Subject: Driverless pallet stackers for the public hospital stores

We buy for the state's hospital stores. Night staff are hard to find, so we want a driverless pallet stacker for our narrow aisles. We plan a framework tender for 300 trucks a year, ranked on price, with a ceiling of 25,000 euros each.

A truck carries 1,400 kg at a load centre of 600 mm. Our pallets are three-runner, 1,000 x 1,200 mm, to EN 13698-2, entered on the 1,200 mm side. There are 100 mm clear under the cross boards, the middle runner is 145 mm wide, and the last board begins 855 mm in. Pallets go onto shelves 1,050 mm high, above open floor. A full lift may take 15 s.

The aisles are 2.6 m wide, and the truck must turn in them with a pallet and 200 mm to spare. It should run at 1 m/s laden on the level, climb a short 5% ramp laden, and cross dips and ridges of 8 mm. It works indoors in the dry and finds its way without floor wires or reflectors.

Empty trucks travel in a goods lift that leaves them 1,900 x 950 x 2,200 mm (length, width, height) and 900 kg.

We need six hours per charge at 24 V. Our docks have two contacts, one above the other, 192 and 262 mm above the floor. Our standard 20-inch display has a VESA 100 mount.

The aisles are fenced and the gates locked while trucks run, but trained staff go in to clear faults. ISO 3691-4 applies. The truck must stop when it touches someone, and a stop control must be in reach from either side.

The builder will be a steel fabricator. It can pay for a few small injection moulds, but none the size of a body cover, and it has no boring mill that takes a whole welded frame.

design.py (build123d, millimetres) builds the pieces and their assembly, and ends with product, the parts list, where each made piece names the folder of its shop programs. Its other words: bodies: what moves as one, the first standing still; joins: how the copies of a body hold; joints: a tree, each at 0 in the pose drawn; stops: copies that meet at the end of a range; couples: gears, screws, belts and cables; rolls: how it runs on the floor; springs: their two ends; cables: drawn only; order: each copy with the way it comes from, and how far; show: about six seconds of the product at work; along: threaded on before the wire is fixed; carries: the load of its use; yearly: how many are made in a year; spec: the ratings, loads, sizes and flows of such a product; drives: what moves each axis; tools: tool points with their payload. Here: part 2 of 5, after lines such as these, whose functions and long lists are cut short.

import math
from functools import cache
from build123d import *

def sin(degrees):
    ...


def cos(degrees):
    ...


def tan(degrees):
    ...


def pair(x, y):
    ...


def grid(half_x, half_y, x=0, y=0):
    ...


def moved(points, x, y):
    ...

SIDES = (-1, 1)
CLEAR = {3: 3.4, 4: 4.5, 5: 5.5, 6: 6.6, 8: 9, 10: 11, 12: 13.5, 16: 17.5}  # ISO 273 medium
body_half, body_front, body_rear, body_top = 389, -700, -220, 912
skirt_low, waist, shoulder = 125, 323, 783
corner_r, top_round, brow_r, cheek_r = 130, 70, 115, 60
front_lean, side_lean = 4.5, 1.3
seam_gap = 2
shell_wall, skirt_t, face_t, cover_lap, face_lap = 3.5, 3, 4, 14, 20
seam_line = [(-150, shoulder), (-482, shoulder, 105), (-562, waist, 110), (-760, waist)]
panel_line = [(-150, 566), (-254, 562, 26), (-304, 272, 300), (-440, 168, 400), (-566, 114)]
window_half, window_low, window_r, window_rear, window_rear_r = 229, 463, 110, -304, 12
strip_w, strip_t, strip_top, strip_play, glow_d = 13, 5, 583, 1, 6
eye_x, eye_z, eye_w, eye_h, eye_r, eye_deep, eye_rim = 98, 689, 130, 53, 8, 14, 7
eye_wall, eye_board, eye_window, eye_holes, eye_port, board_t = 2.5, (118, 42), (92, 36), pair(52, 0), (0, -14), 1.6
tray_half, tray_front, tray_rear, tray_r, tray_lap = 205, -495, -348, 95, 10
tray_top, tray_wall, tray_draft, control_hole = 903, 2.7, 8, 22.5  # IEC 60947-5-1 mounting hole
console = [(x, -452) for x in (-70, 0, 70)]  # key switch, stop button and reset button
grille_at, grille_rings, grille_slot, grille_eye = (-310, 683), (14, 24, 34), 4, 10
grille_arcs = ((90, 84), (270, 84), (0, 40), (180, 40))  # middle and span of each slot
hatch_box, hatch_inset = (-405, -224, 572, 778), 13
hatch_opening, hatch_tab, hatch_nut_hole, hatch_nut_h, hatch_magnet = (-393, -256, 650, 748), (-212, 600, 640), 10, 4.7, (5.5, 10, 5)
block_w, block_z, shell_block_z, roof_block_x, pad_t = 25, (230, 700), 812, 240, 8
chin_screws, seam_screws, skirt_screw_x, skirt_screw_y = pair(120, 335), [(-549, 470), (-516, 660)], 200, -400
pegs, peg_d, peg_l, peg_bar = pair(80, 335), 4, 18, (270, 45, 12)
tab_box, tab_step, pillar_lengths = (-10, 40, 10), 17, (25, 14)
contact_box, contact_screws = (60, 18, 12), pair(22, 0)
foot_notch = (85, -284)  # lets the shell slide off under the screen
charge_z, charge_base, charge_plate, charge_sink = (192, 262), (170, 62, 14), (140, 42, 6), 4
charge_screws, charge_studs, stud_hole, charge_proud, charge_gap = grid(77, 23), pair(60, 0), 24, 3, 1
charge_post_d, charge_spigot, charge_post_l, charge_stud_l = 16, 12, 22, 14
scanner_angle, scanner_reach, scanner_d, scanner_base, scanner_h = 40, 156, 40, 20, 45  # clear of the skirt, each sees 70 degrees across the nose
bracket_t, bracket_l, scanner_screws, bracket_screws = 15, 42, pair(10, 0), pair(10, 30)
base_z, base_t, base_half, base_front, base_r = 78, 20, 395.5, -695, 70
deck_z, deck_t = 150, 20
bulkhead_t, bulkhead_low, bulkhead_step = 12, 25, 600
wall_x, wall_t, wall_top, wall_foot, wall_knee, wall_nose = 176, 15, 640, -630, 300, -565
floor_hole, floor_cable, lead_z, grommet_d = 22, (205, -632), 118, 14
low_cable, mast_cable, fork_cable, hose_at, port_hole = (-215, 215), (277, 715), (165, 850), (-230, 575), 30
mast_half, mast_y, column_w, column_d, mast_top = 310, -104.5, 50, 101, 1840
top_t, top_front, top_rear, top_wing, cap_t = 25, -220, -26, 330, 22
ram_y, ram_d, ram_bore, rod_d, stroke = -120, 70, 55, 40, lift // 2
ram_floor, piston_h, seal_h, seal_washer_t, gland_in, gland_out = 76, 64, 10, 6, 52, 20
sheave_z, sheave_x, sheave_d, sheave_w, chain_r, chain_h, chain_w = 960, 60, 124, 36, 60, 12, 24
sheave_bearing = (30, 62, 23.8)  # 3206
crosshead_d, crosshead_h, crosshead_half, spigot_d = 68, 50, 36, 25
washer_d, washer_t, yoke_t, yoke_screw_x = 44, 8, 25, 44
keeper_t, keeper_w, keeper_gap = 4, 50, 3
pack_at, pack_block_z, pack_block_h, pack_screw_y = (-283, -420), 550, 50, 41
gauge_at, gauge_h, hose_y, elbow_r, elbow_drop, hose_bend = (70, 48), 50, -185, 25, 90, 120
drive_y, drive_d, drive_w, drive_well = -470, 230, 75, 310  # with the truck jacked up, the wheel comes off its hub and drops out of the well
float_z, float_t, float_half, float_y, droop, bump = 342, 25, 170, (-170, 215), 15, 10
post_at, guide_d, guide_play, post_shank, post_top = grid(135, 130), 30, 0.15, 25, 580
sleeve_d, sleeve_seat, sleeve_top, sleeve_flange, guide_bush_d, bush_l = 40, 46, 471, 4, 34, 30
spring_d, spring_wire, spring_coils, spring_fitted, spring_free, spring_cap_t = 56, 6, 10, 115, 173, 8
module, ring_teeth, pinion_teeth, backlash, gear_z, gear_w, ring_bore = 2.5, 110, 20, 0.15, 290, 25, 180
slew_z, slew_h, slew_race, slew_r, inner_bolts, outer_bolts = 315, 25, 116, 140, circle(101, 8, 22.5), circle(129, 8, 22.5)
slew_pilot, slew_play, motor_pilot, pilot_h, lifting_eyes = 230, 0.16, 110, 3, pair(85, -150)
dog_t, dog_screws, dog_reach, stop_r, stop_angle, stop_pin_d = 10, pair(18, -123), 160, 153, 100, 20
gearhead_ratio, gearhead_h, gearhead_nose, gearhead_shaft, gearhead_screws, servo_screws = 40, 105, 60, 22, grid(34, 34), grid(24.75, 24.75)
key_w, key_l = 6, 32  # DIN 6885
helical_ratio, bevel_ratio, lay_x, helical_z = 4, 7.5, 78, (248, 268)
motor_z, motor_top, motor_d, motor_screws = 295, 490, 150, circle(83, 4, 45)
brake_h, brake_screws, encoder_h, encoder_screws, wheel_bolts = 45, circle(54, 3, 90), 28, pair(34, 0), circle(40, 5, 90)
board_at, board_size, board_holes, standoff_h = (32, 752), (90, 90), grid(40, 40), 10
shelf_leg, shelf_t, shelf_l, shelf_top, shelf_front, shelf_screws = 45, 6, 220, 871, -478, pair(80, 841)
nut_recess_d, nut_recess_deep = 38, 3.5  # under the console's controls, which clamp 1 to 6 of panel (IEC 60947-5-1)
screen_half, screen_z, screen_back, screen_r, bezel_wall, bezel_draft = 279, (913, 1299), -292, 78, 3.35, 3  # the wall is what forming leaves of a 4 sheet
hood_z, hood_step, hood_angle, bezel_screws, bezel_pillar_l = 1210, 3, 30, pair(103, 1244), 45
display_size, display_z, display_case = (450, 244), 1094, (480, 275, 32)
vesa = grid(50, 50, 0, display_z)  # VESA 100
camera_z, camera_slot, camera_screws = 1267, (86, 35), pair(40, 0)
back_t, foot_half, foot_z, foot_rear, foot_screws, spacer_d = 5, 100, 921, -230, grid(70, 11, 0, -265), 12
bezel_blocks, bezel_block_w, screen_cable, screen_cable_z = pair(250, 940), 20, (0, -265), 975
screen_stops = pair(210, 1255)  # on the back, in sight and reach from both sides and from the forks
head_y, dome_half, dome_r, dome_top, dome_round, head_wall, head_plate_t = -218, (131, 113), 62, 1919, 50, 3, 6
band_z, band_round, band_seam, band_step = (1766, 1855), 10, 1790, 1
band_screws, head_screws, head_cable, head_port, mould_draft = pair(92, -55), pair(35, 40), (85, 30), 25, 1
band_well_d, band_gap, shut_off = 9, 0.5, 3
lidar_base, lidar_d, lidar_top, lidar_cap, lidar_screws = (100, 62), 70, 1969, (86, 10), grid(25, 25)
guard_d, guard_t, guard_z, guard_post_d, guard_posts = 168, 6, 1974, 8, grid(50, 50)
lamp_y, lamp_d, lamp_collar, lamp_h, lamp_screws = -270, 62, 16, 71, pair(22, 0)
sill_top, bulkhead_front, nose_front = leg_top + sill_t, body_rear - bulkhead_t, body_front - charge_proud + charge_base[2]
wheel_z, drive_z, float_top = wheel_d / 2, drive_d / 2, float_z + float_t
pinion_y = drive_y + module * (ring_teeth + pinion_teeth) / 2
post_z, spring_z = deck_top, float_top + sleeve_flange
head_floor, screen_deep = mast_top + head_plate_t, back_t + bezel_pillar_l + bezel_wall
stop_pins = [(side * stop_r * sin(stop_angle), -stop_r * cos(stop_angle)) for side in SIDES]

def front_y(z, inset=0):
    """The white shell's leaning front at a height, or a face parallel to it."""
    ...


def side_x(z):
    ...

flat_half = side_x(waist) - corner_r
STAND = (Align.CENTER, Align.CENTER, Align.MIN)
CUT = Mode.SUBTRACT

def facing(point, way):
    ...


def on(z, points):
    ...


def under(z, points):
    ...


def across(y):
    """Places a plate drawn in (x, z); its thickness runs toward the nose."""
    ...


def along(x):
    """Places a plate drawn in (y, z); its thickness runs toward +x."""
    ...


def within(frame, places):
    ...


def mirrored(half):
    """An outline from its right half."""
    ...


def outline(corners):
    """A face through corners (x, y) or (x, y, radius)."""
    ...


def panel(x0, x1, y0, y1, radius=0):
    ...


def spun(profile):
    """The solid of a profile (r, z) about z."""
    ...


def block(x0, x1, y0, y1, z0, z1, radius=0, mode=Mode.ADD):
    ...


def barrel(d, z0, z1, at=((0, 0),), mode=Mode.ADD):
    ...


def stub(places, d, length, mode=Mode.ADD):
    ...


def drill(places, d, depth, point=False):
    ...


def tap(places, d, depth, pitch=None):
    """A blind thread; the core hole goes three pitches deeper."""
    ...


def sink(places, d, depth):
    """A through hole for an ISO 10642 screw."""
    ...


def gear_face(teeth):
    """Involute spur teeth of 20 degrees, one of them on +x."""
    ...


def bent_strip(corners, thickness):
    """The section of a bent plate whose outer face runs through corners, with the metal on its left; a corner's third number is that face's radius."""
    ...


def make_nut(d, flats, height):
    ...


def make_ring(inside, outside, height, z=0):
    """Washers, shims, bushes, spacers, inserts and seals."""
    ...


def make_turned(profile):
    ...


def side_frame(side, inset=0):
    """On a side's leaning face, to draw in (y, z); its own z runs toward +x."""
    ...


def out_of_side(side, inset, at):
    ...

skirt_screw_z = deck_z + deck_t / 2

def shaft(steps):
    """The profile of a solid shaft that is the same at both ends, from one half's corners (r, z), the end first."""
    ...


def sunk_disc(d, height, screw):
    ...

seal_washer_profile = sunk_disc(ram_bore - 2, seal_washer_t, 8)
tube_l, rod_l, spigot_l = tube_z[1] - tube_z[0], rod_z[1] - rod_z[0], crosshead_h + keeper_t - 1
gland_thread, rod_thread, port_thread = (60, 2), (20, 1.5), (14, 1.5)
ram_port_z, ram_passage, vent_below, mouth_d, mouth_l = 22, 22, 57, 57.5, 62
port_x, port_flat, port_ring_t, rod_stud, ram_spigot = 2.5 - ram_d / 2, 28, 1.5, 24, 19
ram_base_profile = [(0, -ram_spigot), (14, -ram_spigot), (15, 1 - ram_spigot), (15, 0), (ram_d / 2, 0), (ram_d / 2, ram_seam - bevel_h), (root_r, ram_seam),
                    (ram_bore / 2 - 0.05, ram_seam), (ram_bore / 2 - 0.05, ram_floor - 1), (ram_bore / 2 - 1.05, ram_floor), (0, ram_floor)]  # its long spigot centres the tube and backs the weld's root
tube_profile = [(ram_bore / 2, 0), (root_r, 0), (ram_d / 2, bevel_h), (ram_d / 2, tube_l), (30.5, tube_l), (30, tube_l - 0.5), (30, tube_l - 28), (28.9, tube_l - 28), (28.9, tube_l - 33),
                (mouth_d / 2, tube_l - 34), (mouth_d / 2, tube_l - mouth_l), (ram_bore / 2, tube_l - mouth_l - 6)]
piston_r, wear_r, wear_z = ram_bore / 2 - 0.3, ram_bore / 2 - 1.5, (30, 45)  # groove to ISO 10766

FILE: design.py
piston_profile = [(0, 0), (22, 0), (22.5, 1), (22.5, seal_h + 1), (piston_r, seal_h + 1), (piston_r, wear_z[0]), (wear_r, wear_z[0]), (wear_r, wear_z[1]), (piston_r, wear_z[1]), (piston_r, piston_h - 1), (piston_r - 1, piston_h), (0, piston_h)]
gland_profile = [(rod_d / 2 + 0.04, 1 - gland_in), (rod_d / 2 + 1, -gland_in), (mouth_d / 2 - 1, -gland_in), (mouth_d / 2 - 0.05, 1 - gland_in), (mouth_d / 2 - 0.05, -25), (30, -23.7), (30, -4), (28.5, -4), (28.5, 0),
                 (ram_d / 2, 0), (ram_d / 2, gland_out - 1), (ram_d / 2 - 1, gland_out), (25, gland_out), (25, gland_out - 6), (rod_d / 2 + 0.04, gland_out - 6)]
rod_profile = [(0, -rod_stud), (8.8, -rod_stud), (10, 1.2 - rod_stud), (10, -4), (8.8, -4), (8.8, 0), (rod_d / 2 - 1, 0), (rod_d / 2, 2), (rod_d / 2, rod_l - 3), (rod_d / 2 - 1, rod_l),
               (spigot_d / 2 - 0.02, rod_l), (spigot_d / 2 - 0.02, rod_l + spigot_l - 1), (spigot_d / 2 - 1, rod_l + spigot_l), (0, rod_l + spigot_l)]
journal_x = sheave_x - sheave_bearing[2] / 2
journal_steps = [(14, journal_x + 23.5), (15.005, journal_x + 22.5), (15.005, journal_x), (19, journal_x), (19, crosshead_half), (crosshead_d / 2 - 1, crosshead_half), (crosshead_d / 2, crosshead_half - 1)]
sheave_root, sheave_seat, race = chain_r - chain_h / 2, sheave_bearing[1] / 2 - 0.01, sheave_bearing[2] / 2
sheave_profile = [(28, -18), (sheave_d / 2 - 1, -18), (sheave_d / 2, -17), (sheave_d / 2, -13), (sheave_root, -13), (sheave_root, 13), (sheave_d / 2, 13), (sheave_d / 2, 17), (sheave_d / 2 - 1, 18),
                  (sheave_seat + 1, 18), (sheave_seat, 17), (sheave_seat, race + 2.15), (32.5, race + 2.15), (32.5, race), (sheave_seat, race), (sheave_seat, -race), (28, -race)]  # groove to DIN 472


def make_ram_base():
    port = facing((port_x, 0, ram_port_z), (-1, 0, 0))
    with BuildPart() as base:
        add(make_turned(ram_base_profile))
        drill(on(ram_floor, [(0, 0)]), ram_passage, ram_floor - ram_port_z + 7, point=True)
        block(-ram_d, port_x, -ram_d / 2, ram_d / 2, ram_port_z - port_flat / 2, ram_port_z + port_flat / 2, mode=CUT)  # the sealing ring's seat
        drill([port], port_thread[0], 17)
        drill([port], port_thread[0] - port_thread[1], -port_x)
        tap(under(-ram_spigot, [(0, 0)]), 10, 17)
    return base.part


def make_ram_tube():
    with BuildPart() as tube:
        add(make_turned(tube_profile))
        drill([facing((0, -ram_d / 2, tube_l - vent_below), (0, -1, 0))], 4, 12)  # vents the room above the piston, in the mouth, which is wider than the seal's free lip
    return tube.part


def make_piston():
    with BuildPart() as piston:
        add(make_turned(piston_profile))
        tap(on(piston_h, [(0, 0)]), rod_thread[0], rod_stud + 1, rod_thread[1])
        tap(under(0, [(0, 0)]), 8, 12)
    return piston.part


def make_wear_ring():
    with BuildPart() as ring:
        add(make_ring(2 * wear_r, ram_bore - 0.04, wear_z[1] - wear_z[0] - 0.2, wear_z[0] + 0.1))
        block(20, 35, -1.5, 1.5, *wear_z, mode=CUT)
    return ring.part


def make_seal_washer():
    return make_turned(seal_washer_profile)


def make_piston_seal():
    return make_turned([(22.5, 0), (24, 0), (25, 5), (26, 0), (ram_bore / 2 + 0.7, 0), (ram_bore / 2 - 0.05, seal_h), (22.5, seal_h)])


def make_ram_gland():
    with BuildPart() as gland:
        add(make_turned(gland_profile))
        drill(on(gland_out, pair(29.5, 0)), 5, 8, point=True)  # for a pin spanner
    return gland.part


def make_ram_rod():
    with BuildPart() as rod:
        add(make_turned(rod_profile))
        tap(on(rod_profile[-1][1], [(0, 0)]), 10, 20)
    return rod.part


def make_crosshead():
    with BuildPart() as head:
        add(make_turned(shaft(journal_steps)))
        stub([facing((s * crosshead_h / 2, 0, 0), (s, 0, 0)) for s in SIDES], 4 * crosshead_half, crosshead_d, CUT)
        drill([facing((crosshead_h / 2, 0, 0), (1, 0, 0))], spigot_d, crosshead_h)
        tap([*on(journal_steps[0][1], [(0, 0)]), *under(-journal_steps[0][1], [(0, 0)])], 10, 20)
    return head.part


def make_sheave():
    return make_turned(sheave_profile)


def make_chain_keeper():
    """Reaches over both sheaves, too close for a slack chain to pass a flange."""
    x, wing, z = sheave_x - sheave_w / 2 - keeper_gap, sheave_x + sheave_w / 2, chain_r + chain_h / 2 + keeper_gap - crosshead_h / 2
    half = [(x, 0, 2 * keeper_t), (x, z, keeper_t), (wing, z)]
    with BuildPart() as keeper:
        extrude(across(0) * bent_strip([*((-a, *rest) for a, *rest in half[::-1]), *half], keeper_t), keeper_w / 2, both=True)
        drill(on(keeper_t, [(0, 0)]), spigot_d + 0.5, keeper_t)
    return keeper.part


def make_circlip():
    with BuildPart() as clip:
        add(make_ring(54, 65, 2))
        block(20, 35, -6, 6, 0, 2, mode=CUT)
    return clip.part


def make_ram_yoke():
    """Seats on the mid tie and steadies the tube without squeezing its bore."""
    r, back = ram_d / 2, -ram_d / 2
    with BuildPart() as yoke:
        with BuildSketch():
            add(outline(mirrored([(yoke_screw_x + 13, back), (yoke_screw_x + 13, r + 2, 2), (r - 10, r + 2, 10), (r - 22, r + 12, 10)])))
            Circle(r + 0.5, mode=CUT)
            add(panel(-r - 0.5, r + 0.5, back, 0), mode=CUT)
        extrude(amount=yoke_t)
        sink([facing((s * yoke_screw_x, r + 2, yoke_t / 2), (0, 1, 0)) for s in SIDES], 8, ram_d + 2)
    return yoke.part


chain_pitch, chain_links = 12.7, 5
anchor_head = 42
chain_start = anchor_head - 8 + chain_links * chain_pitch


def make_chain_anchor(grip):
    """A forged anchor on its M16 stud, with the first links of the leaf chain."""
    with BuildPart() as anchor:
        barrel(16, -grip - 20, 16)
        block(-chain_w / 2, chain_w / 2, -9, 9, 16, anchor_head)
        for link in range(chain_links):
            z = anchor_head - 8 + link * chain_pitch
            leaf = Pos(0, z + chain_pitch / 2) * panel(-chain_h / 2, chain_h / 2, -chain_pitch / 2 - 6, chain_pitch / 2 + 6, 5.9)
            for x in ((-10.5, -2, 6.5) if link % 2 else (-6.3, 2.3)):
                extrude(along(x) * leaf, 4)
            stub([facing((-chain_w / 2, 0, z + chain_pitch), (1, 0, 0))], 5, chain_w)
    return anchor.part


def make_burst_valve():
    with BuildPart() as valve:
        barrel(port_thread[0], -port_ring_t - 14, 0)
        block(-11, 11, -11, 11, 0, 30, 3)
        stub([facing((0, 11, 18), (0, 1, 0))], 19, 22)
        barrel(7, -port_ring_t - 14, 22, mode=CUT)
        stub([facing((0, 0, 18), (0, 1, 0))], 7, 33, CUT)
    return valve.part


pack_wall = -wall_x - wall_t - pack_at[0]
pack_port = hose_at[0] - pack_at[0]
pressure_port = facing((pack_port, 89, pack_block_h / 2), (0, 1, 0))


def make_valve_block():
    middle = pack_block_h / 2
    with BuildPart() as manifold:
        block(-62, pack_wall, -65, 65, 0, pack_block_h, 3)
        stub([pressure_port * Pos(0, 0, -24)], 20, 12)
        stub([pressure_port * Pos(0, 0, -12)], port_thread[0], 12)  # 24 degree cone, ISO 8434-1 8L
        stub([facing((pack_port, 40, middle), (0, 1, 0))], 8, 49, CUT)
        stub([facing((x, -65, middle), (0, -1, 0)) for x in (-20, 40)], 22, 22)  # relief and check valves
        drill([facing((pack_wall, y, middle), (1, 0, 0)) for y, _ in pair(pack_screw_y, 0)], 10, 20)
    return manifold.part


def make_pressure_sensor():
    with BuildPart() as sensor:
        barrel(20, pack_block_h, pack_block_h + gauge_h - 12, [gauge_at])
        barrel(12, pack_block_h + gauge_h - 12, pack_block_h + gauge_h, [gauge_at])
    return sensor.part


def make_hose_elbow():
    """The hose's swept steel end: its swivel nut sits on the pack's port, and it turns down behind the bulkhead."""
    reach = hose_y - pack_at[1] - pressure_port.position.Y
    with BuildPart() as elbow:
        with BuildLine() as path:
            FilletPolyline((0, 0, 0), (0, reach, 0), (0, reach, -elbow_drop), radius=elbow_r)
        with BuildSketch(Plane.XZ):
            Circle(5)
            Circle(3.5, mode=CUT)
        sweep(path=path.wire())
        add(across(5) * make_nut(9, 17, 15))
        stub([across(0)], port_thread[0], 10, CUT)
        add(Pos(0, reach, -elbow_drop) * make_ring(9, 18, 35))  # ferrule
    return elbow.part


def make_lowering_valve():
    with BuildPart() as valve:
        stub([facing((-20, 65, pack_block_h / 2), (0, 1, 0))], 38, 52)
        stub([facing((-20, 117, pack_block_h / 2), (0, 1, 0))], 20, 10)
        block(-32, -8, 78, 104, pack_block_h / 2, pack_block_h + 12, 3)
    return valve.part


pump_motor_h, pump_poles = 185, pair(25, 0)


def make_pump_motor():
    top = pack_block_h + pump_motor_h
    with BuildPart() as motor:
        add(spun([(0, pack_block_h), (60, pack_block_h), (60, pack_block_h + 14), (57, pack_block_h + 14), (57, top - 40), (59, top - 40), (59, top, 10), (0, top)]))
        barrel(14, top, top + 14, pump_poles)
    return motor.part


def make_gear_pump():
    with BuildPart() as pump:
        block(-34, 34, -28, 28, -85, 0, 12)
        barrel(14, -300, -85, [(15, 0)])
        barrel(60, -335, -300, [(15, 0)])  # suction strainer
    return pump.part


def make_oil_tank():
    with BuildPart() as tank:
        add(spun([(0, -360), (84, -360, 16), (84, -14, 8), (60, -14), (60, 0), (56, 0), (56, -16), (82, -16, 6), (82, -358, 14), (0, -358)]))
        stub([facing((0, -83, -45), (0, -1, 0))], 30, 22)  # filler and breather
    return tank.part


# ---------------------------------------------------------------- Drive and steering
guide_r, shank_r, post_neck, post_tip = (guide_d - guide_play) / 2, post_shank / 2, sleeve_top - post_z, post_top - post_z
post_foot = base_z - 1 - post_z  # stands out of the base plate, so that the nut keeps the post and doesn't draw the two plates together
post_end, post_relief = post_foot - 23, 6.6
post_lower = [(6.5, post_end), (8, post_end + 1.5), (8, post_foot - 3), (post_relief, post_foot - 3), (post_relief, post_foot), (shank_r - 0.5, post_foot), (shank_r - 0.015, post_foot + 0.8),
              (shank_r - 0.015, -deck_t - 2), (shank_r + 0.025, -deck_t), (shank_r + 0.025, 0), (guide_r, 0)]
post_upper = [(6.5, post_tip), (8, post_tip - 1.5), (8, post_neck + 4), (post_relief, post_neck + 4), (post_relief, post_neck), (guide_r - 1, post_neck), (guide_r, post_neck - 3)]
spring_bore, cap_low = spring_d / 2 - spring_wire - 0.5, sleeve_top + bump - spring_z - spring_fitted
spring_cap_profile = [(8.5, cap_low), (spring_bore - 1, cap_low), (spring_bore, cap_low + 1), (spring_bore, 0), (spring_d / 2 + 1, 0), (spring_d / 2 + 1, spring_cap_t - 1), (spring_d / 2, spring_cap_t), (8.5, spring_cap_t)]
pinion_h = 45
pinion_profile = [(gearhead_shaft / 2, 0), (module * (pinion_teeth / 2 + 1), 0), (module * (pinion_teeth / 2 + 1), gear_w), (18, gear_w), (18, pinion_h - 1), (17, pinion_h), (gearhead_shaft / 2, pinion_h)]
keyway_to = gearhead_shaft / 2 + 2.8
pinion_turn = -90 + 180 / pinion_teeth  # a gap faces the ring's tooth
index_at, index_l = (0, -stop_r), 84


def make_guide_post():
    """Pressed into the deck and squared by the base plate, 72 lower. Its long thread draws the spring down and takes up the tyre's wear."""
    return make_turned([(0, post_end), *post_lower, *post_upper[::-1], (0, post_tip)])


def make_spring_cap():
    return make_turned(spring_cap_profile)


def make_drive_spring():
    return make_ring(spring_d - 2 * spring_wire, spring_d, spring_fitted)


sleeve_r, sleeve_bore, bush_r, sleeve_thread, ring_nut_h = sleeve_d / 2, guide_d + 2, guide_bush_d / 2, (45, 1.5), 10
sleeve_low, sleeve_high = post_z + droop - float_top, sleeve_top - float_top
sleeve_relief, sleeve_thread_z = (0.5 - float_t, 3.5 - float_t), -float_t - ring_nut_h - 4
sleeve_lower = [(sleeve_r - 0.5, sleeve_low), (sleeve_r, sleeve_low + 0.5), (sleeve_r, sleeve_thread_z - 1.5), (sleeve_thread[0] / 2, sleeve_thread_z + 1), (sleeve_thread[0] / 2, sleeve_relief[0]),
                *((21.3, z) for z in sleeve_relief), (sleeve_thread[0] / 2, sleeve_relief[1]), (sleeve_seat / 2 - 0.02, sleeve_relief[1] + 1), (sleeve_seat / 2 - 0.02, 0), (spring_d / 2, 0)]
sleeve_upper = [(sleeve_r - 0.5, sleeve_high), (sleeve_r, sleeve_high - 0.5), (sleeve_r, sleeve_flange + 10), (spring_bore, sleeve_flange + 8), (spring_bore, sleeve_flange), (spring_d / 2, sleeve_flange)]


def bush_seat(end, way):
    return [(bush_r + 0.5, end), (bush_r, end + way * 0.5), (bush_r, end + way * bush_l), (sleeve_bore / 2, end + way * bush_l)]


def make_guide_sleeve():
    """Holds two bushes 256 apart, away from its seat in the plate; they drag with a fifth of the wheel's pull."""
    return make_turned([*sleeve_lower, *sleeve_upper[::-1], *bush_seat(sleeve_high, -1), *bush_seat(sleeve_low, 1)[::-1]])


def make_sleeve_nut():
    with BuildPart() as nut:
        add(make_ring(sleeve_thread[0], 65, ring_nut_h))
        with PolarLocations(32.5, 4):
            Box(5, 6, ring_nut_h, align=STAND, mode=CUT)
    return nut.part


pin_r, stop_l = stop_pin_d / 2, float_top - gear_z + dog_t - 1
stop_profile = [(0, -stop_l), (pin_r - 1, -stop_l), (pin_r - 0.1, 1 - stop_l), (pin_r - 0.1, -float_t - 2), (pin_r + 0.025, -float_t), (pin_r + 0.025, 0), (13, 0), (13, 4), (0, 4)]


def make_steering_stop_pin():
    return make_turned(stop_profile)


def make_float_plate():
    gearhead = (0, pinion_y - drive_y)
    with BuildPart() as plate:
        with BuildSketch():
            add(outline(mirrored([(float_half, float_y[0], 30), (float_half, 165, 30), (60, float_y[1], 30)])))
            Circle(slew_race + 2, mode=CUT)
        extrude(amount=float_t)
        drill(on(float_t, [gearhead]), gearhead_nose, float_t)
        drill(under(0, [(0, 0)]), 2 * slew_r, pilot_h)
        drill(on(float_t, post_at), sleeve_seat, float_t)
        drill(on(float_t, outer_bolts), CLEAR[8], float_t)
        drill(on(float_t, stop_pins), stop_pin_d, float_t)
        drill(on(float_t, [index_at]), 12, float_t)
        drill(on(float_t, lifting_eyes), 8, float_t)
        drill(on(float_t, moved(gearhead_screws, *gearhead)), 6, float_t)
    return plate.part


def make_slew_inner():
    with BuildPart() as ring:
        r = (slew_pilot - slew_play) / 2
        pilot = [(ring_bore / 2, -pilot_h), (r - 0.5, -pilot_h), (r, 0.5 - pilot_h), (r, 2), (slew_race - 0.1, 2)]
        add(spun([*pilot, (slew_race - 0.1, 9), (slew_race + 4, 13.5), (slew_race - 0.1, 18), (slew_race - 0.1, slew_h), (ring_bore / 2, slew_h)]))
        drill(on(slew_h, inner_bolts), CLEAR[8], slew_h + pilot_h)
    return ring.part


def make_slew_outer():
    top, r = float_z + pilot_h - slew_z, slew_r - slew_play / 2
    with BuildPart() as ring:
        add(spun([(slew_race, 2), (r, 2), (r, top - 0.5), (r - 0.5, top), (slew_race, top), (slew_race, 18.1), (slew_race + 4.1, 13.5), (slew_race, 8.9)]))
        drill(on(top, outer_bolts), 8, top - 2)
    return ring.part


ring_seats = [(slew_pilot / 2 + 0.5, gear_w), (slew_pilot / 2, gear_w - 0.5), (slew_pilot / 2, gear_w - pilot_h), (ring_bore / 2, gear_w - pilot_h), (ring_bore / 2, 0)]
ring_taps = [(x, s * y) for x, y in dog_screws for s in SIDES]  # it fits either way round


def make_steering_ring():
    """Centred on the gear case by its bore and on the slewing bearing by its recess."""
    with BuildPart() as ring:
        extrude(Rot(0, 0, 90) * gear_face(ring_teeth), gear_w)
        add(spun([(0, gear_w), *ring_seats, (0, 0)]), mode=CUT)
        drill(on(gear_w, inner_bolts), CLEAR[8], gear_w)
        drill(on(gear_w, ring_taps), 8, gear_w)
    return ring.part


def make_steering_pinion():
    with BuildPart() as pinion:
        extrude(gear_face(pinion_teeth), gear_w)
        add(make_turned(pinion_profile[3:] + [(gearhead_shaft / 2, gear_w)]))
        drill(on(pinion_h, [(0, 0)]), gearhead_shaft, pinion_h)
        block(0, keyway_to, -key_w / 2, key_w / 2, 0, pinion_h, mode=CUT)
    return pinion.part


def make_pinion_key():
    with BuildPart() as key:
        extrude(along(gearhead_shaft / 2 - 3.5) * panel(-key_w / 2, key_w / 2, 6, 6 + key_l, 2.9), key_w)
    return key.part


pinion_washer_profile = sunk_disc(30, 6, 8)


def make_pinion_washer():
    return make_turned(pinion_washer_profile)


def make_steering_dog():
    with BuildPart() as dog:
        extrude(outline(mirrored([(30, -112, 3), (30, -135, 5), (12, -137, 4), (12, -dog_reach, 3)])), dog_t)
        drill(on(dog_t, dog_screws), CLEAR[8], dog_t)
    return dog.part


sun_grip, disc_grip = facing((0, 7, gearhead_h - 16), (0, 1, 0)), facing((0, 5, 5), (0, 1, 0))  # where a hub's set screw meets its motor's shaft


def make_gearhead_case():
    with BuildPart() as case:
        block(-42, 42, -42, 42, 0, 10, 6)
        add(spun([(0, -20), (gearhead_nose / 2 - 1, -20), (gearhead_nose / 2 - 0.02, -19), (gearhead_nose / 2 - 0.02, 0), (38, 0), (38, gearhead_h - 25), (0, gearhead_h - 25)]))
        block(-30, 30, -30, 30, gearhead_h - 25, gearhead_h, 3)
        barrel(62, 12, 70, mode=CUT)
        barrel(30.1, -20, gearhead_h, mode=CUT)
        barrel(50.05, gearhead_h - 4, gearhead_h, mode=CUT)
        stub([sun_grip], 7, 25, CUT)
        drill(on(10, gearhead_screws), CLEAR[6], 10)
        drill(on(gearhead_h, servo_screws), 4, 12)
    return case.part


def make_gearhead_output():
    """The planet carrier with its keyed shaft."""
    r = gearhead_shaft / 2 - 0.01
    with BuildPart() as carrier:
        add(spun([(0, 0.5), (r - 1, 0.5), (r, 1.5), (r, pinion_h), (15, pinion_h), (15, float_top - gear_z + 12.2), (29, float_top - gear_z + 12.2), (29, float_top - gear_z + 45), (0, float_top - gear_z + 45)]))
        add(make_pinion_key(), mode=CUT)
        drill(under(0.5, [(0, 0)]), 8, 19)
    return carrier.part


def make_gearhead_sun():
    with BuildPart() as sun:
        add(spun([(0, 45.5), (28, 45.5), (28, 69.5), (14, 69.5), (14, gearhead_h - 6), (7, gearhead_h - 6), (7, gearhead_h - 31), (0, gearhead_h - 31)]))
        drill([sun_grip * Pos(0, 0, 7)], 5, 8)
    return sun.part


servo_h = 125


def make_servo_stator():
    with BuildPart() as case:
        block(-30, 30, -30, 30, 0, servo_h - 28, 3)
        barrel(56, servo_h - 28, servo_h)  # absolute encoder
        barrel(50, -3, 0)
        for x, y in servo_screws:
            block(x - 6, x + 6, y - 6, y + 6, 7, servo_h, mode=CUT)
        block(30, 44, -10, 10, 70, 92, 3)  # plug
        barrel(32, 12, 85, mode=CUT)
        barrel(14.1, -3, 110, mode=CUT)
        drill(on(7, servo_screws), CLEAR[4], 7)
    return case.part


def make_servo_rotor():
    return make_turned([(0, -30), (6.995, -30), (6.995, 12.2), (15.5, 12.2), (15.5, 84.8), (7, 84.8), (7, 108), (0, 108)])


wheel_axis = Pos(0, 0, drive_z) * Rot(0, 90, 0)  # the drive wheel's frame: its z runs along x
sun_r = lay_x / (1 + helical_ratio)
wheel_bearings, lay_bearing, lay_bearing_z = [((40, 80, 20), 24), ((30, 62, 17), 104)], (25, 52, 15), (198, 227)


def make_gear_case():
    lay = [(lay_x, 0)]
    with BuildPart() as case:
        barrel(220, 238, gear_z)
        barrel(146, 238, 276, lay)
        barrel(ring_bore - 0.06, gear_z, motor_z)
        barrel(72, 150, 238, lay)
        add(wheel_axis * spun([(0, 12), (46, 12), (46, 42), (86, 42, 6), (86, 104, 8), (42, 128, 6), (0, 128)]))
        add(wheel_axis * spun([(0, 12), (31, 12), (31, 20), (36, 20), (36, 24), (40, 24), (40, 44), (38, 44), (38, 48), (79, 48), (79, 98), (31, 104), (31, 121), (0, 121)]), mode=CUT)
        barrel(132, 244, 271, lay, CUT)
        barrel(40, 244, motor_z, mode=CUT)
        barrel(motor_pilot, motor_z - pilot_h - 1, motor_z, mode=CUT)
        barrel(40, 160, 198, lay, CUT)
        barrel(lay_bearing[1], 198, 244, lay, CUT)
        drill(on(gear_z, inner_bolts), 8, 18)
        drill(on(motor_z, motor_screws), 6, 16)
    return case.part


def make_input_pinion():
    return make_ring(16, 2 * sun_r - 0.4, 24, helical_z[0] - 2)


def make_layshaft():
    # the helical wheel and the spiral bevel pinion have teeth; they are drawn to their pitch faces
    cone = lambda r: (r / bevel_ratio - 0.2, drive_z + r)
    return make_turned([(0, drive_z + 55), cone(55), cone(75), (9.8, 194), (15, 194), (15, 198), (12.5, 198), (12.5, 242), (16, 242), (16, helical_z[0]), (lay_x - sun_r - 0.2, helical_z[0]), (lay_x - sun_r - 0.2, helical_z[1]), (0, helical_z[1])])


def make_wheel_shaft():
    cone = lambda r: (r, lay_x - r / bevel_ratio - 0.2)
    with BuildPart() as output:
        add(spun([(0, -22), (21.5, -22), (22.48, -21), (22.48, -8), (55, -8), (55, 8), (24, 8), (24, 24), (20, 24), (20, 52), (75, 52), cone(75), cone(55), (55, 62), (19, 62), (19, 104), (15, 104), (15, 120), (0, 120)]))
        drill(on(8, wheel_bolts), 12, 16)
    return output.part


def make_drive_rim():
    half = drive_w / 2
    with BuildPart() as rim:
        add(spun([(22.5, -20), (82, -20, 5), (82, -half), (90, -half), (90, half), (82, half), (82, -8, 5), (22.5, -8)]))
        drill(on(-8, wheel_bolts), CLEAR[12], 12)
    return rim.part


def make_drive_tread():
    return make_turned([(90, -drive_w / 2), (drive_d / 2, 3 - drive_w / 2, 5), (drive_d / 2, drive_w / 2 - 3, 5), (90, drive_w / 2)])


motor_bearing, motor_bearing_z, motor_poles, gland_h = (25, 52, 15), (motor_z + 5, motor_top - 20), [(x, -92) for x in (-24, 0, 24)], 12


def make_motor_housing():
    r = motor_d / 2
    with BuildPart() as housing:
        ribs = [corner for z in range(motor_z + 45, motor_top - 40, 12) for corner in ((r, z), (r - 4, z + 1), (r - 4, z + 5), (r, z + 6))]
        spigot = [(13, motor_z - pilot_h), (motor_pilot / 2 - 0.5, motor_z - pilot_h), (motor_pilot / 2 - 0.01, motor_z - pilot_h + 0.5), (motor_pilot / 2 - 0.01, motor_z)]
        add(spun([*spigot, (89, motor_z), (89, motor_z + 10), (r, motor_z + 10), *ribs, (r, motor_top, 4), (13, motor_top), (13, motor_top - 5), (26, motor_top - 5), (26, motor_top - 20),
                  (66, motor_top - 20), (66, motor_z + 20), (26, motor_z + 20), (26, motor_z + 5), (13, motor_z + 5)]))
        block(-38, 38, -104, -68, motor_top - 45, motor_top - 12, 4)  # terminal box
        barrel(20, motor_top - 12, motor_top + gland_h, motor_poles)  # its glands grip the leads
        drill(on(motor_z + 10, motor_screws), CLEAR[6], 10)
        drill(on(motor_top, brake_screws), 6, 15)
    return housing.part


def make_motor_winding():
    low, high = motor_z + 26, motor_top - 26
    return make_turned([(46, low, 5), (62, low, 5), (62, low + 20), (66, low + 20), (66, high - 20), (62, high - 20), (62, high, 5), (46, high, 5), (46, high - 20), (41.5, high - 20), (41.5, low + 20), (46, low + 20)])


def make_motor_rotor():
    low, high, top = motor_z + 20, motor_top - 20, motor_top + brake_h + encoder_h - 5
    return make_turned([(0, helical_z[0]), (7, helical_z[0]), (8.01, helical_z[0] + 1), (8.01, motor_z + 2), (12.5, motor_z + 2), (12.5, low), (15, low), (15, low + 26), (41, low + 26), (41, high - 26), (15, high - 26), (15, high),
                        (12.5, high), (12.5, motor_top - 2), (10.01, motor_top - 2), (10.01, motor_top + 28), (4.995, motor_top + 28), (4.995, top - 0.5), (4.5, top), (0, top)])


def make_brake_magnet():
    with BuildPart() as magnet:
        add(spun([(17, 0), (63, 0), (63, brake_h, 3), (17, brake_h), (17, 13), (46, 13), (46, 4), (17, 4)]))
        drill(on(brake_h, brake_screws), CLEAR[6], brake_h)
        drill(on(brake_h, encoder_screws), 4, 10)
    return magnet.part


def make_brake_disc():
    return make_turned([(10, 3), (16, 3), (16, 4.2), (45, 4.2), (45, 12.8), (16, 12.8), (16, 24), (10, 24)])


def make_encoder_case():
    with BuildPart() as case:
        block(-40, 40, -7, 7, 0, 2, 5)
        add(spun([(9, 0), (29, 0), (29, encoder_h, 2), (0, encoder_h), (0, encoder_h - 3), (9, encoder_h - 3), (9, 14), (24, 14), (24, 8), (9, 8)]))
        drill(on(2, [(0, 0)]), 18, 2)
        stub([disc_grip], 4, 25, CUT)
        drill(on(2, encoder_screws), CLEAR[4], 2)
    return case.part


def make_encoder_disc():
    with BuildPart() as disc:
        add(spun([(5, 1), (8.9, 1), (8.9, 10), (22, 10), (22, 12), (8.9, 12), (8.9, 20), (5, 20)]))
        drill([disc_grip * Pos(0, 0, 4)], 3, 5)
    return disc.part


# ---------------------------------------------------------------- Covers
def hull_section(turn, wall, low, rear):
    """The body's outline from the side, a number of degrees round the cheek."""
    fall = 1 - cos(turn)
    inset, top = wall + (corner_r - wall) * fall, body_top - wall - (top_round - wall) * fall
    r = brow_r - wall + (cheek_r - brow_r + wall) * fall
    at = lambda y, z: Vector(flat_half + (side_x(z) - flat_half - wall) * sin(turn), y, z)
    arc = [at(front_y(top - r, inset + r) - r * cos(a), top - r + r * sin(a)) for a in (front_lean, (front_lean + 90) / 2, 90)]
    ends = [arc[2], at(rear, top), at(rear, low), at(front_y(low, inset), low), arc[0]]
    return Wire([Edge.make_three_point_arc(*arc), *(Edge.make_line(a, b) for a, b in zip(ends, ends[1:]))])


@cache
def hull(wall, low, rear):
    cheek = Solid.make_loft([hull_section(turn, wall, low, rear) for turn in range(0, 91, 9)])
    middle = Solid.extrude(Face(hull_section(0, wall, low, rear)), (-2 * flat_half, 0, 0))
    return middle.fuse(cheek, cheek.mirror(Plane.YZ))


def below_seam():
    return outline([*seam_line, (seam_line[-1][0], 0), (seam_line[0][0], 0)])


def window_front(inset=0, top=body_top + 50):
    return outline(mirrored([(window_half - inset, window_low + inset, window_r - inset), (window_half - inset, top)]))


def behind_shell():
    half, front = foot_notch
    return outline(mirrored([(half, front, 8), (half, body_rear), (body_half, body_rear), (body_half, body_rear + 50)]))


tab_frames = [out_of_side(s, skirt_t, at) for s in SIDES for at in seam_screws]


def make_white_shell():
    with BuildPart() as shell:
        add(hull(0, waist - 50, body_rear))
        add(hull(shell_wall, waist - 60, body_rear + 10), mode=CUT)
        extrude(along(0) * below_seam(), body_half, both=True, mode=CUT)
        extrude(across(-500) * window_front(), 250, mode=CUT)
        extrude(Pos(0, 0, body_top - 50) * panel(-window_half, window_half, -540, window_rear, window_rear_r), 60, mode=CUT)
        extrude(Pos(0, 0, body_top - 50) * behind_shell(), 60, mode=CUT)
        drill([*within(face_frame(1 - shell_wall), on(0, chin_screws)), *(frame * Pos(0, 0, 2 * skirt_t) for frame in tab_frames)], CLEAR[4], 10)
    return shell.part


def grille():
    slots = [Face(Wire.make_circle(grille_eye / 2))]
    for r in grille_rings:
        for middle, span in grille_arcs:
            with BuildSketch() as slot:
                SlotArc(Edge.make_circle(r, start_angle=middle - span / 2 + 90 / r, end_angle=middle + span / 2 - 90 / r), grille_slot)
            slots.append(slot.face())
    return [Pos(*grille_at) * (slot if slot.normal_at().Z > 0 else -slot) for slot in slots]


def skirt_body(wall):
    low, top = skirt_low - (wall > 0), shoulder + 10 + (wall > 0)
    with BuildPart() as body:
        extrude(across(body_rear + (wall > 0)) * outline(mirrored([(side_x(low) - wall / cos(side_lean), low), (side_x(top) - wall / cos(side_lean), top)])), body_rear + (wall > 0) - body_front - wall)
        fillet(body.edges().group_by(Axis.Y)[0].filter_by(lambda e: abs(e.center().X) > 1), corner_r - wall)
    return body.part


def behind_panel_line():
    return outline([*panel_line, (panel_line[-1][0], 100), (panel_line[0][0], 100)])


hatch_screws = grid((hatch_box[1] - hatch_box[0]) / 2 - hatch_inset - 12, (hatch_box[3] - hatch_box[2]) / 2 - hatch_inset, (hatch_box[0] + hatch_box[1]) / 2 - 12, (hatch_box[2] + hatch_box[3]) / 2)


def charge_window():
    half, rise = charge_base[0] / 2 + charge_gap, charge_base[1] / 2 + charge_gap
    return panel(-half, half, charge_z[0] - rise, charge_z[1] + rise, 6 + charge_gap)

def make_skirt(wall=skirt_t):
    with BuildPart() as skirt:
        add(skirt_body(0))
        add(skirt_body(wall), mode=CUT)
        extrude(Pos(0, seam_gap, -seam_gap) * along(0) * outline([*seam_line, (seam_line[-1][0], body_top), (seam_line[0][0], body_top)]), body_half + 5, both=True, mode=CUT)
        extrude(along(0) * behind_panel_line(), body_half + 5, both=True, mode=CUT)
        extrude([side_frame(-1) * slot for slot in grille()], 10, both=True, mode=CUT)
        extrude(side_frame(1) * panel(*hatch_opening, 10), 10, both=True, mode=CUT)
        drill(within(side_frame(1), on(0, hatch_screws)), hatch_nut_hole, 10)
        drill(within(across(body_front), on(0, pair(skirt_screw_x, skirt_screw_z))), CLEAR[4], 10)
        extrude(across(body_front) * charge_window(), 10, both=True, mode=CUT)
    return skirt.part


def make_side_panel():
    with BuildPart() as sheet:
        with BuildSketch():
            add(behind_panel_line())
            offset(amount=cover_lap)
            add(panel(body_front + corner_r + 4, body_rear, skirt_low, bulkhead_step), mode=Mode.INTERSECT)
        extrude(amount=skirt_t)
        drill(on(skirt_t, [(skirt_screw_y, skirt_screw_z)]), CLEAR[4], skirt_t)
    return sheet.part


def make_hatch():
    """The nuts of its four screws hang in the skirt, each on a magnet; it pulls off by its tab."""
    with BuildPart() as sheet:
        with BuildSketch():
            add(panel(*hatch_box, 6))
            add(panel(hatch_box[1] - 10, *hatch_tab, 6))
            add(grille(), mode=CUT)
        extrude(amount=skirt_t)
        drill(on(skirt_t, hatch_screws), CLEAR[5], skirt_t)
    return sheet.part


def make_cover_block():
    with BuildPart() as piece:
        block(-block_w / 2, block_w / 2, -block_w / 2, block_w / 2, 0, 20)
        drill(on(20, [(0, 0)]), 6, 20)
    return piece.part


def make_pad(hole):
    with BuildPart() as piece:
        block(-10, 10, -10, 10, 0, pad_t)
        drill(on(pad_t, [(0, 0)]), hole, pad_t)
    return piece.part


def make_hatch_pad():
    return make_pad(hatch_magnet[1] + 0.1)


def make_chin_pad():
    return make_pad(6)


def make_seam_tab():
    """Bonded inside the skirt; the white shell slides over its stepped end."""
    front, rear, half = tab_box
    with BuildPart() as tab:
        block(front, rear, -half, half, -10, 0)
        block(front, tab_step, -half, half, skirt_t - shell_wall, 0, mode=CUT)
        drill(on(0, [(0, 0)]), 5, 10)
    return tab.part


def make_shell_pad():
    w, l, h = contact_box
    with BuildPart() as pad:
        block(-w / 2, w / 2, -h, h, 0, pad_t + (peg_bar[2] - l) / 2, 2)
    return pad.part


def face_frame(inset):
    """On the leaning front, to draw in (x, z); its own z points out of the nose."""
    return Location(Plane((0, body_front, waist), x_dir=(1, 0, 0), z_dir=(0, -cos(front_lean), sin(front_lean)))) * Pos(0, -waist, -inset)


def strip_band(outer, inner, top):
    return window_front(outer, top) - window_front(inner, top + 1)


glow_inset = strip_play + 1 + strip_w / 2
glow_holes = [(x, window_low + glow_inset) for x in range(-90, 91, 30)]
glow_holes += [(s * (window_half - window_r + (window_r - glow_inset) * sin(a)), window_low + window_r - (window_r - glow_inset) * cos(a)) for s in SIDES for a in range(0, 91, 18)]
face_under = body_top - shell_wall - face_t


def tray_outline(more):
    return outline(mirrored([(tray_half + more, tray_front - more, tray_r + more), (tray_half + more, tray_rear + more, 5 + more)]))


def make_face_panel():
    top, low, half = body_top - shell_wall, window_low - 2 * face_lap, window_half + face_lap
    section = bent_strip([(window_rear + face_lap - 2, top), (front_y(top, shell_wall), top, brow_r - shell_wall), (front_y(low, shell_wall), low)], face_t)
    front = face_frame(shell_wall)
    with BuildPart() as face:
        extrude(along(0) * section, half, both=True)
        extrude(front * (panel(-half - 1, half + 1, low - 10, window_low + window_r) - window_front(-face_lap)), 10, both=True, mode=CUT)
        extrude([front * Pos(*at) * panel(-eye_w / 2, eye_w / 2, -eye_h / 2, eye_h / 2, eye_r) for at in pair(eye_x, eye_z)], 10, both=True, mode=CUT)
        drill(within(front, on(0, glow_holes)), glow_d, face_t)
        extrude(Pos(0, 0, face_under) * tray_outline(0), face_t, mode=CUT)
    return face.part


tray_deep = tray_top - shelf_top


def tray_body(wall, rim=0):
    with BuildPart() as body:
        loft([Pos(0, 0, z) * tray_outline(tray_lap - wall - z * tan(tray_draft)) for z in (rim, tray_deep - wall)], ruled=True)
        fillet(body.edges().group_by(Axis.Z)[-1], 7 - wall)
    return body.part


def make_face_tray():
    """The console's well, bottom up. It stays on the shelf when the shell slides off."""
    with BuildPart() as tray:
        add(tray_body(0))
        add(tray_body(tray_wall, -1), mode=CUT)
        drill(on(tray_deep, console), control_hole, tray_wall)
    return tray.part


def make_light_strip():
    with BuildPart() as strip:
        extrude(strip_band(strip_play + 1, strip_play + 1 + strip_w, strip_top), strip_t)
    return strip.part


def make_led_tape():
    with BuildPart() as tape:
        extrude(strip_band(glow_inset - 5, glow_inset + 5, strip_top), -3)
    return tape.part


def make_eye_lens():
    with BuildPart() as lens:
        extrude(panel(0.2 - eye_w / 2, eye_w / 2 - 0.2, 0.2 - eye_h / 2, eye_h / 2 - 0.2, eye_r), face_t)
    return lens.part


def eye_cup(wall):
    w, h, deep = eye_w / 2 + 1 - wall, eye_h / 2 + 1 - wall, eye_deep - wall
    with BuildPart() as cup:
        loft([Pos(0, 0, -z) * panel(slim - w, w - slim, slim - h, h - slim, eye_r - wall - slim) for z, slim in ((0, 0), (deep, deep * tan(mould_draft)))], ruled=True)
        fillet(cup.edges().group_by(Axis.Z)[0], 1.5 * eye_wall - wall)
    return cup.part


def make_eye_housing():
    """Its board screws on from behind and shines through the window."""
    w, h = eye_w / 2, eye_h / 2
    with BuildPart() as housing:
        block(-w - eye_rim, w + eye_rim, -h - eye_rim, h + eye_rim, -eye_wall, 0, eye_r + eye_rim)
        add(eye_cup(0))
        flange_back = housing.faces().filter_by(Plane.XY).sort_by(Axis.Z)[1]
        fillet(flange_back.inner_wires()[0].edges(), eye_wall / 2)
        add(eye_cup(eye_wall), mode=CUT)  # its mouth stays square: the lens sits on it
        with Locations(*eye_holes):
            add(boss(4, 2 - eye_deep, 6 - eye_deep))
        drill(under(-eye_deep, eye_holes), 4, 6)
        block(-eye_window[0] / 2, eye_window[0] / 2, -eye_window[1] / 2, eye_window[1] / 2, -eye_deep, eye_wall - eye_deep, 4, CUT)
    return housing.part


def make_board(size, holes):
    with BuildPart() as board:
        extrude(panel(-size[0] / 2, size[0] / 2, -size[1] / 2, size[1] / 2), board_t)
        drill(on(board_t, holes), 3.2, board_t)
    return board.part


def make_eye_board():
    return make_board(eye_board, eye_holes)


def make_interface_board():
    return make_board(board_size, board_holes)


def make_charge_base():
    (w, h, t), (plate_w, plate_h, _) = charge_base, charge_plate
    with BuildPart() as base:
        block(-w / 2, w / 2, -h / 2, h / 2, 0, t, 6)
        chamfer(base.edges().group_by(Axis.Z)[-1], 1.5)
        block(-plate_w / 2 - 0.2, plate_w / 2 + 0.2, -plate_h / 2 - 0.2, plate_h / 2 + 0.2, t - charge_sink, t, 4.2, CUT)
        drill(on(t, charge_studs), charge_spigot + 0.5, t)
        sink(on(t, charge_screws), 4, t)
    return base.part


def make_charge_plate():
    w, h, t = charge_plate
    with BuildPart() as plate:
        block(-w / 2, w / 2, -h / 2, h / 2, 0, t, 4)
        sink(on(t, charge_studs), 6, t)
    return plate.part


charge_seat = charge_base[2] - charge_sink
charge_tip = -charge_post_l - charge_stud_l
charge_post_profile = [(0, charge_tip), (3, charge_tip), (4, charge_tip + 1), (4, -charge_post_l - 2), (3.1, -charge_post_l - 2), (3.1, -charge_post_l), (charge_post_d / 2, -charge_post_l),
                       (charge_post_d / 2, 0), (charge_spigot / 2, 0), (charge_spigot / 2, charge_seat), (0, charge_seat)]


def make_charge_post():
    """Bears on the plate's back, metal to metal, and takes the lug on its M8 stud clear of the chassis."""
    with BuildPart() as post:
        add(make_turned(charge_post_profile))
        tap(on(charge_seat, [(0, 0)]), 6, 12)
        drill([facing((charge_post_d / 2, 0, 5 - charge_post_l), (1, 0, 0))], 4, charge_post_d)  # for a tommy bar
    return post.part


def make_scanner_bracket():
    r = scanner_d / 2
    with BuildPart() as bracket:
        extrude(outline(mirrored([(r, -r, r - 1), (r, bracket_l, 4)])), bracket_t)
        sink(under(0, scanner_screws), 4, bracket_t)
        drill(on(bracket_t, bracket_screws), 4, bracket_t)
    return bracket.part


def make_scanner_base():
    with BuildPart() as base:
        add(spun([(0, 0), (scanner_d / 2, 0), (scanner_d / 2, scanner_base, 2), (0, scanner_base)]))
        drill(under(0, scanner_screws), 4, 12)
    return base.part


def make_scanner_head():
    return make_turned([(0, scanner_base), (scanner_d / 2 - 2, scanner_base), (scanner_d / 2 - 1, scanner_h, 3), (0, scanner_h)])


# ---------------------------------------------------------------- Screen
def screen_outline(inset):
    """Above the display it steps out into a hood."""
    half, ledge = screen_half - inset, hood_z + inset * tan(hood_angle / 2)
    return outline(mirrored([(half - hood_step, screen_z[0] + inset, 16 - inset), (half - hood_step, ledge, 2 + inset),
                             (half, ledge + hood_step / tan(hood_angle), 12 - inset), (half, screen_z[1] - inset, screen_r - inset)]))


def bezel_body(wall, back=0):
    with BuildPart() as body:
        loft([Pos(0, 0, z) * screen_outline(wall + z * tan(bezel_draft)) for z in (back, screen_deep - wall)], ruled=True)
        fillet(body.edges().group_by(Axis.Z)[-1], 7 - wall)
    return body.part


def make_bezel():
    with BuildPart() as bezel:
        add(bezel_body(0))
        add(bezel_body(bezel_wall, -1), mode=CUT)
        with BuildSketch(Plane.XY.offset(screen_deep)):
            with Locations((0, display_z)):
                RectangleRounded(*display_size, 3)
            with Locations((0, camera_z)):
                SlotOverall(*camera_slot)
        extrude(amount=-bezel_wall, mode=CUT)
        drill(on(screen_deep, bezel_screws), CLEAR[4], bezel_wall)
    return bezel.part


def make_bezel_block():
    with BuildPart() as piece:
        block(-bezel_block_w / 2, bezel_block_w / 2, -bezel_block_w / 2, bezel_block_w / 2, 0, bezel_pillar_l)
        drill(under(0, [(0, 0)]), 6, 14, point=True)
    return piece.part


def make_screen_back():
    """The steel back, whose lower tab is bent out as the foot."""
    root = foot_z + 20
    with BuildPart() as back:
        with BuildSketch():
            add(screen_outline(bezel_wall + 1))
            add(outline(mirrored([(foot_half + 6, screen_z[0]), (foot_half + 6, root, 2.9), (foot_half, root, 2.9), (foot_half, root - 6)])), mode=CUT)
            with Locations((screen_cable[0], screen_cable_z)):
                Circle(port_hole / 2, mode=CUT)
        extrude(amount=back_t)
        tab = bent_strip([(root - 6, back_t), (foot_z, back_t, 2.5 * back_t), (foot_z, screen_back - foot_rear)], back_t)
        extrude(along(0) * tab, foot_half, both=True)
        drill(on(back_t, vesa + moved(camera_screws, 0, camera_z)), CLEAR[4], back_t)
        drill(on(back_t, bezel_blocks), CLEAR[5], back_t)
        drill(on(back_t, bezel_screws), 4, back_t)
        drill(on(back_t, screen_stops), control_hole, back_t)
        drill([facing((x, foot_z, screen_back - y), (0, -1, 0)) for x, y in foot_screws], CLEAR[6], back_t)
        drill([facing((screen_cable[0], foot_z, screen_back - screen_cable[1]), (0, -1, 0))], floor_hole, back_t)
    return back.part


bezel_inside = screen_deep - bezel_wall


def make_display():
    w, h, deep = display_case
    with BuildPart() as case:
        block(-w / 2, w / 2, -h / 2, h / 2, bezel_inside - deep, bezel_inside - 0.5, 4)
        block(-70, 70, -70, 70, back_t, bezel_inside - deep, 10)
        drill(under(back_t, moved(vesa, 0, -display_z)), 4, 10)
    return case.part


def make_display_glass():
    with BuildPart() as glass:
        block(0.7 - display_size[0] / 2, display_size[0] / 2 - 0.7, 0.7 - display_size[1] / 2, display_size[1] / 2 - 0.7, bezel_inside - 0.5, screen_deep - 1, 3)
    return glass.part


def make_camera():
    with BuildPart() as camera:
        block(-48, 48, -18, 18, back_t, bezel_inside - 2, 4)
        with BuildSketch(Plane.XY.offset(bezel_inside - 2)):
            SlotOverall(camera_slot[0] - 1.5, camera_slot[1] - 1.5)
        extrude(amount=4)
        barrel(9, screen_deep - 3, screen_deep, pair(27, 0), CUT)
        drill(under(back_t, camera_screws), 4, 10)
    return camera.part


def make_camera_lens():
    return make_turned([(8, screen_deep - 1), (13, screen_deep - 1), (12, screen_deep + 2), (8, screen_deep + 2)])


control_thread = 16
control_body = [(0, -38), (10, -38), (10, -control_thread), (11, -control_thread), (11, 0), (15, 0), (15, 9)]


def make_stop_button():
    return make_turned([*control_body, (9, 9), (9, 16), (20, 16), (20, 27, 7), (0, 27)])


def make_reset_button():
    return make_turned([*control_body, (11, 9), (11, 12, 1), (0, 12)])


def make_key_switch():
    with BuildPart() as switch:
        add(spun([*control_body, (0, 9)]))
        extrude(across(1.5) * outline(mirrored([(4, 9), (4, 12), (10, 14, 2), (10, 27, 5)])), 3)
    return switch.part


def make_pendant_socket():
    return make_turned([*control_body, (8, 9), (8, -6), (0, -6)])


def shelf_plate():
    with BuildPart() as shelf:
        extrude(along(0) * bent_strip([(bulkhead_front, shelf_top - shelf_leg), (bulkhead_front, shelf_top, 2 * shelf_t), (shelf_front, shelf_top)], shelf_t), shelf_l / 2, both=True)
        drill(on(shelf_top, foot_screws), 6, shelf_t)
        drill(on(shelf_top, [screen_cable]), floor_hole, shelf_t)
        drill(on(shelf_top, console), control_hole, shelf_t)
        drill(within(across(bulkhead_front), on(shelf_t, shelf_screws)), CLEAR[8], shelf_t)
    return shelf.part


def make_screen_shelf():
    """Carries the screen and, further forward, the console, whose nuts sit in recesses."""
    with BuildPart() as shelf:
        add(shelf_plate())
        drill(under(shelf_top - shelf_t, console), nut_recess_d, nut_recess_deep)
    return shelf.part


# ---------------------------------------------------------------- Head
def head_outline(inset):
    return panel(inset - dome_half[0], dome_half[0] - inset, inset - dome_half[1], dome_half[1] - inset, dome_r - inset)


def dome_body(wall):
    with BuildPart() as body:
        height = dome_top - head_floor - wall
        loft([Pos(0, 0, z) * head_outline(wall + z * tan(mould_draft)) for z in (0, height)], ruled=True)
        fillet(body.edges().group_by(Axis.Z)[-1], dome_round - wall)
    return body.part


def make_head_dome():
    top = dome_top - head_floor
    with BuildPart() as dome:
        add(dome_body(0))
        add(dome_body(head_wall), mode=CUT)
        drill(on(top, [(0, 0)]), lidar_cap[0] + 2, head_wall)
        drill(on(top, guard_posts), CLEAR[4], head_wall)
    return dome.part


lamp_at, lamp_well = (0, lamp_y - head_y), 2
band_screw_z = mast_top - head_wall


def band_body(wall):
    (low, high), out = band_z, wall - head_wall - 0.6
    section = lambda z, step: Pos(0, 0, z) * head_outline(out + step + (mast_top - z) * tan(mould_draft))
    with BuildPart() as body:
        loft([section(z + wall, band_step) for z in (low, band_seam)], ruled=True)
        fillet(body.edges().group_by(Axis.Z)[0], band_round - wall)
        loft([section(z, 0) for z in (band_seam + wall, high)], ruled=True)
    return body.part


def behind_band():
    """The band is open toward the mast's top beam; the mould's halves shut on each other along this leaning edge."""
    (low, high), rear = band_z, top_front - band_gap - head_y
    edge = rear - (high - low) * tan(shut_off)
    return along(-2 * dome_half[0]) * outline([(rear, low), (200, low), (200, high + 1), (edge - 14, high + 1), (edge - 14, high), (edge, high, 12)])


def boss(radius, low, high):
    return spun([(0, low), (radius + (high - low) * tan(mould_draft), low), (radius, high), (0, high)])


def band_well(wall):
    """A screw's well, or the boss round it, rounded into the band's floor."""
    low, high, r, blend = band_z[0] + wall, band_screw_z + wall, band_well_d / 2 + wall, 1.5 * head_wall - wall
    root = r + (high - low) * tan(mould_draft)
    return spun([(0, low - 1), (root + blend, low - 1), (root + blend, low), (root, low, blend), (r, high), (0, high)])


def make_head_band():
    low = band_z[0]
    with BuildPart() as band:
        add(band_body(0))
        add(band_body(head_wall), mode=CUT)
        extrude(behind_band(), 4 * dome_half[0], mode=CUT)
        with Locations(*band_screws):
            add(band_well(head_wall))
            add(band_well(0), mode=CUT)
        drill(on(mast_top, band_screws), CLEAR[4], head_wall)
        drill(under(low, moved(lamp_screws, *lamp_at)), CLEAR[4], head_wall)
        drill(under(low, [lamp_at]), 14, head_wall)
    return band.part


lamp_port = (0, -75)


def make_head_plate():
    with BuildPart() as plate:
        with BuildSketch():
            add(head_outline(0))
            with Locations(head_cable):
                Circle(head_port / 2 + 3, mode=CUT)
            with Locations(lamp_port):
                Circle(head_port / 2, mode=CUT)
        extrude(amount=head_plate_t)
        drill(on(head_plate_t, band_screws), 4, head_plate_t)
        drill(on(head_plate_t, head_screws), 6, head_plate_t)
        sink(under(0, guard_posts), 4, head_plate_t)
        sink(under(0, lidar_screws), 5, head_plate_t)
    return plate.part


def make_lidar_base():
    with BuildPart() as base:
        add(spun([(0, 0), (lidar_base[0] / 2 - 1, 0), (lidar_base[0] / 2 - 1, lidar_base[1], 6), (0, lidar_base[1])]))
        drill(under(0, lidar_screws), 5, 10)
    return base.part


lidar_h = lidar_top - head_floor
window_top = lidar_h - lidar_cap[1]
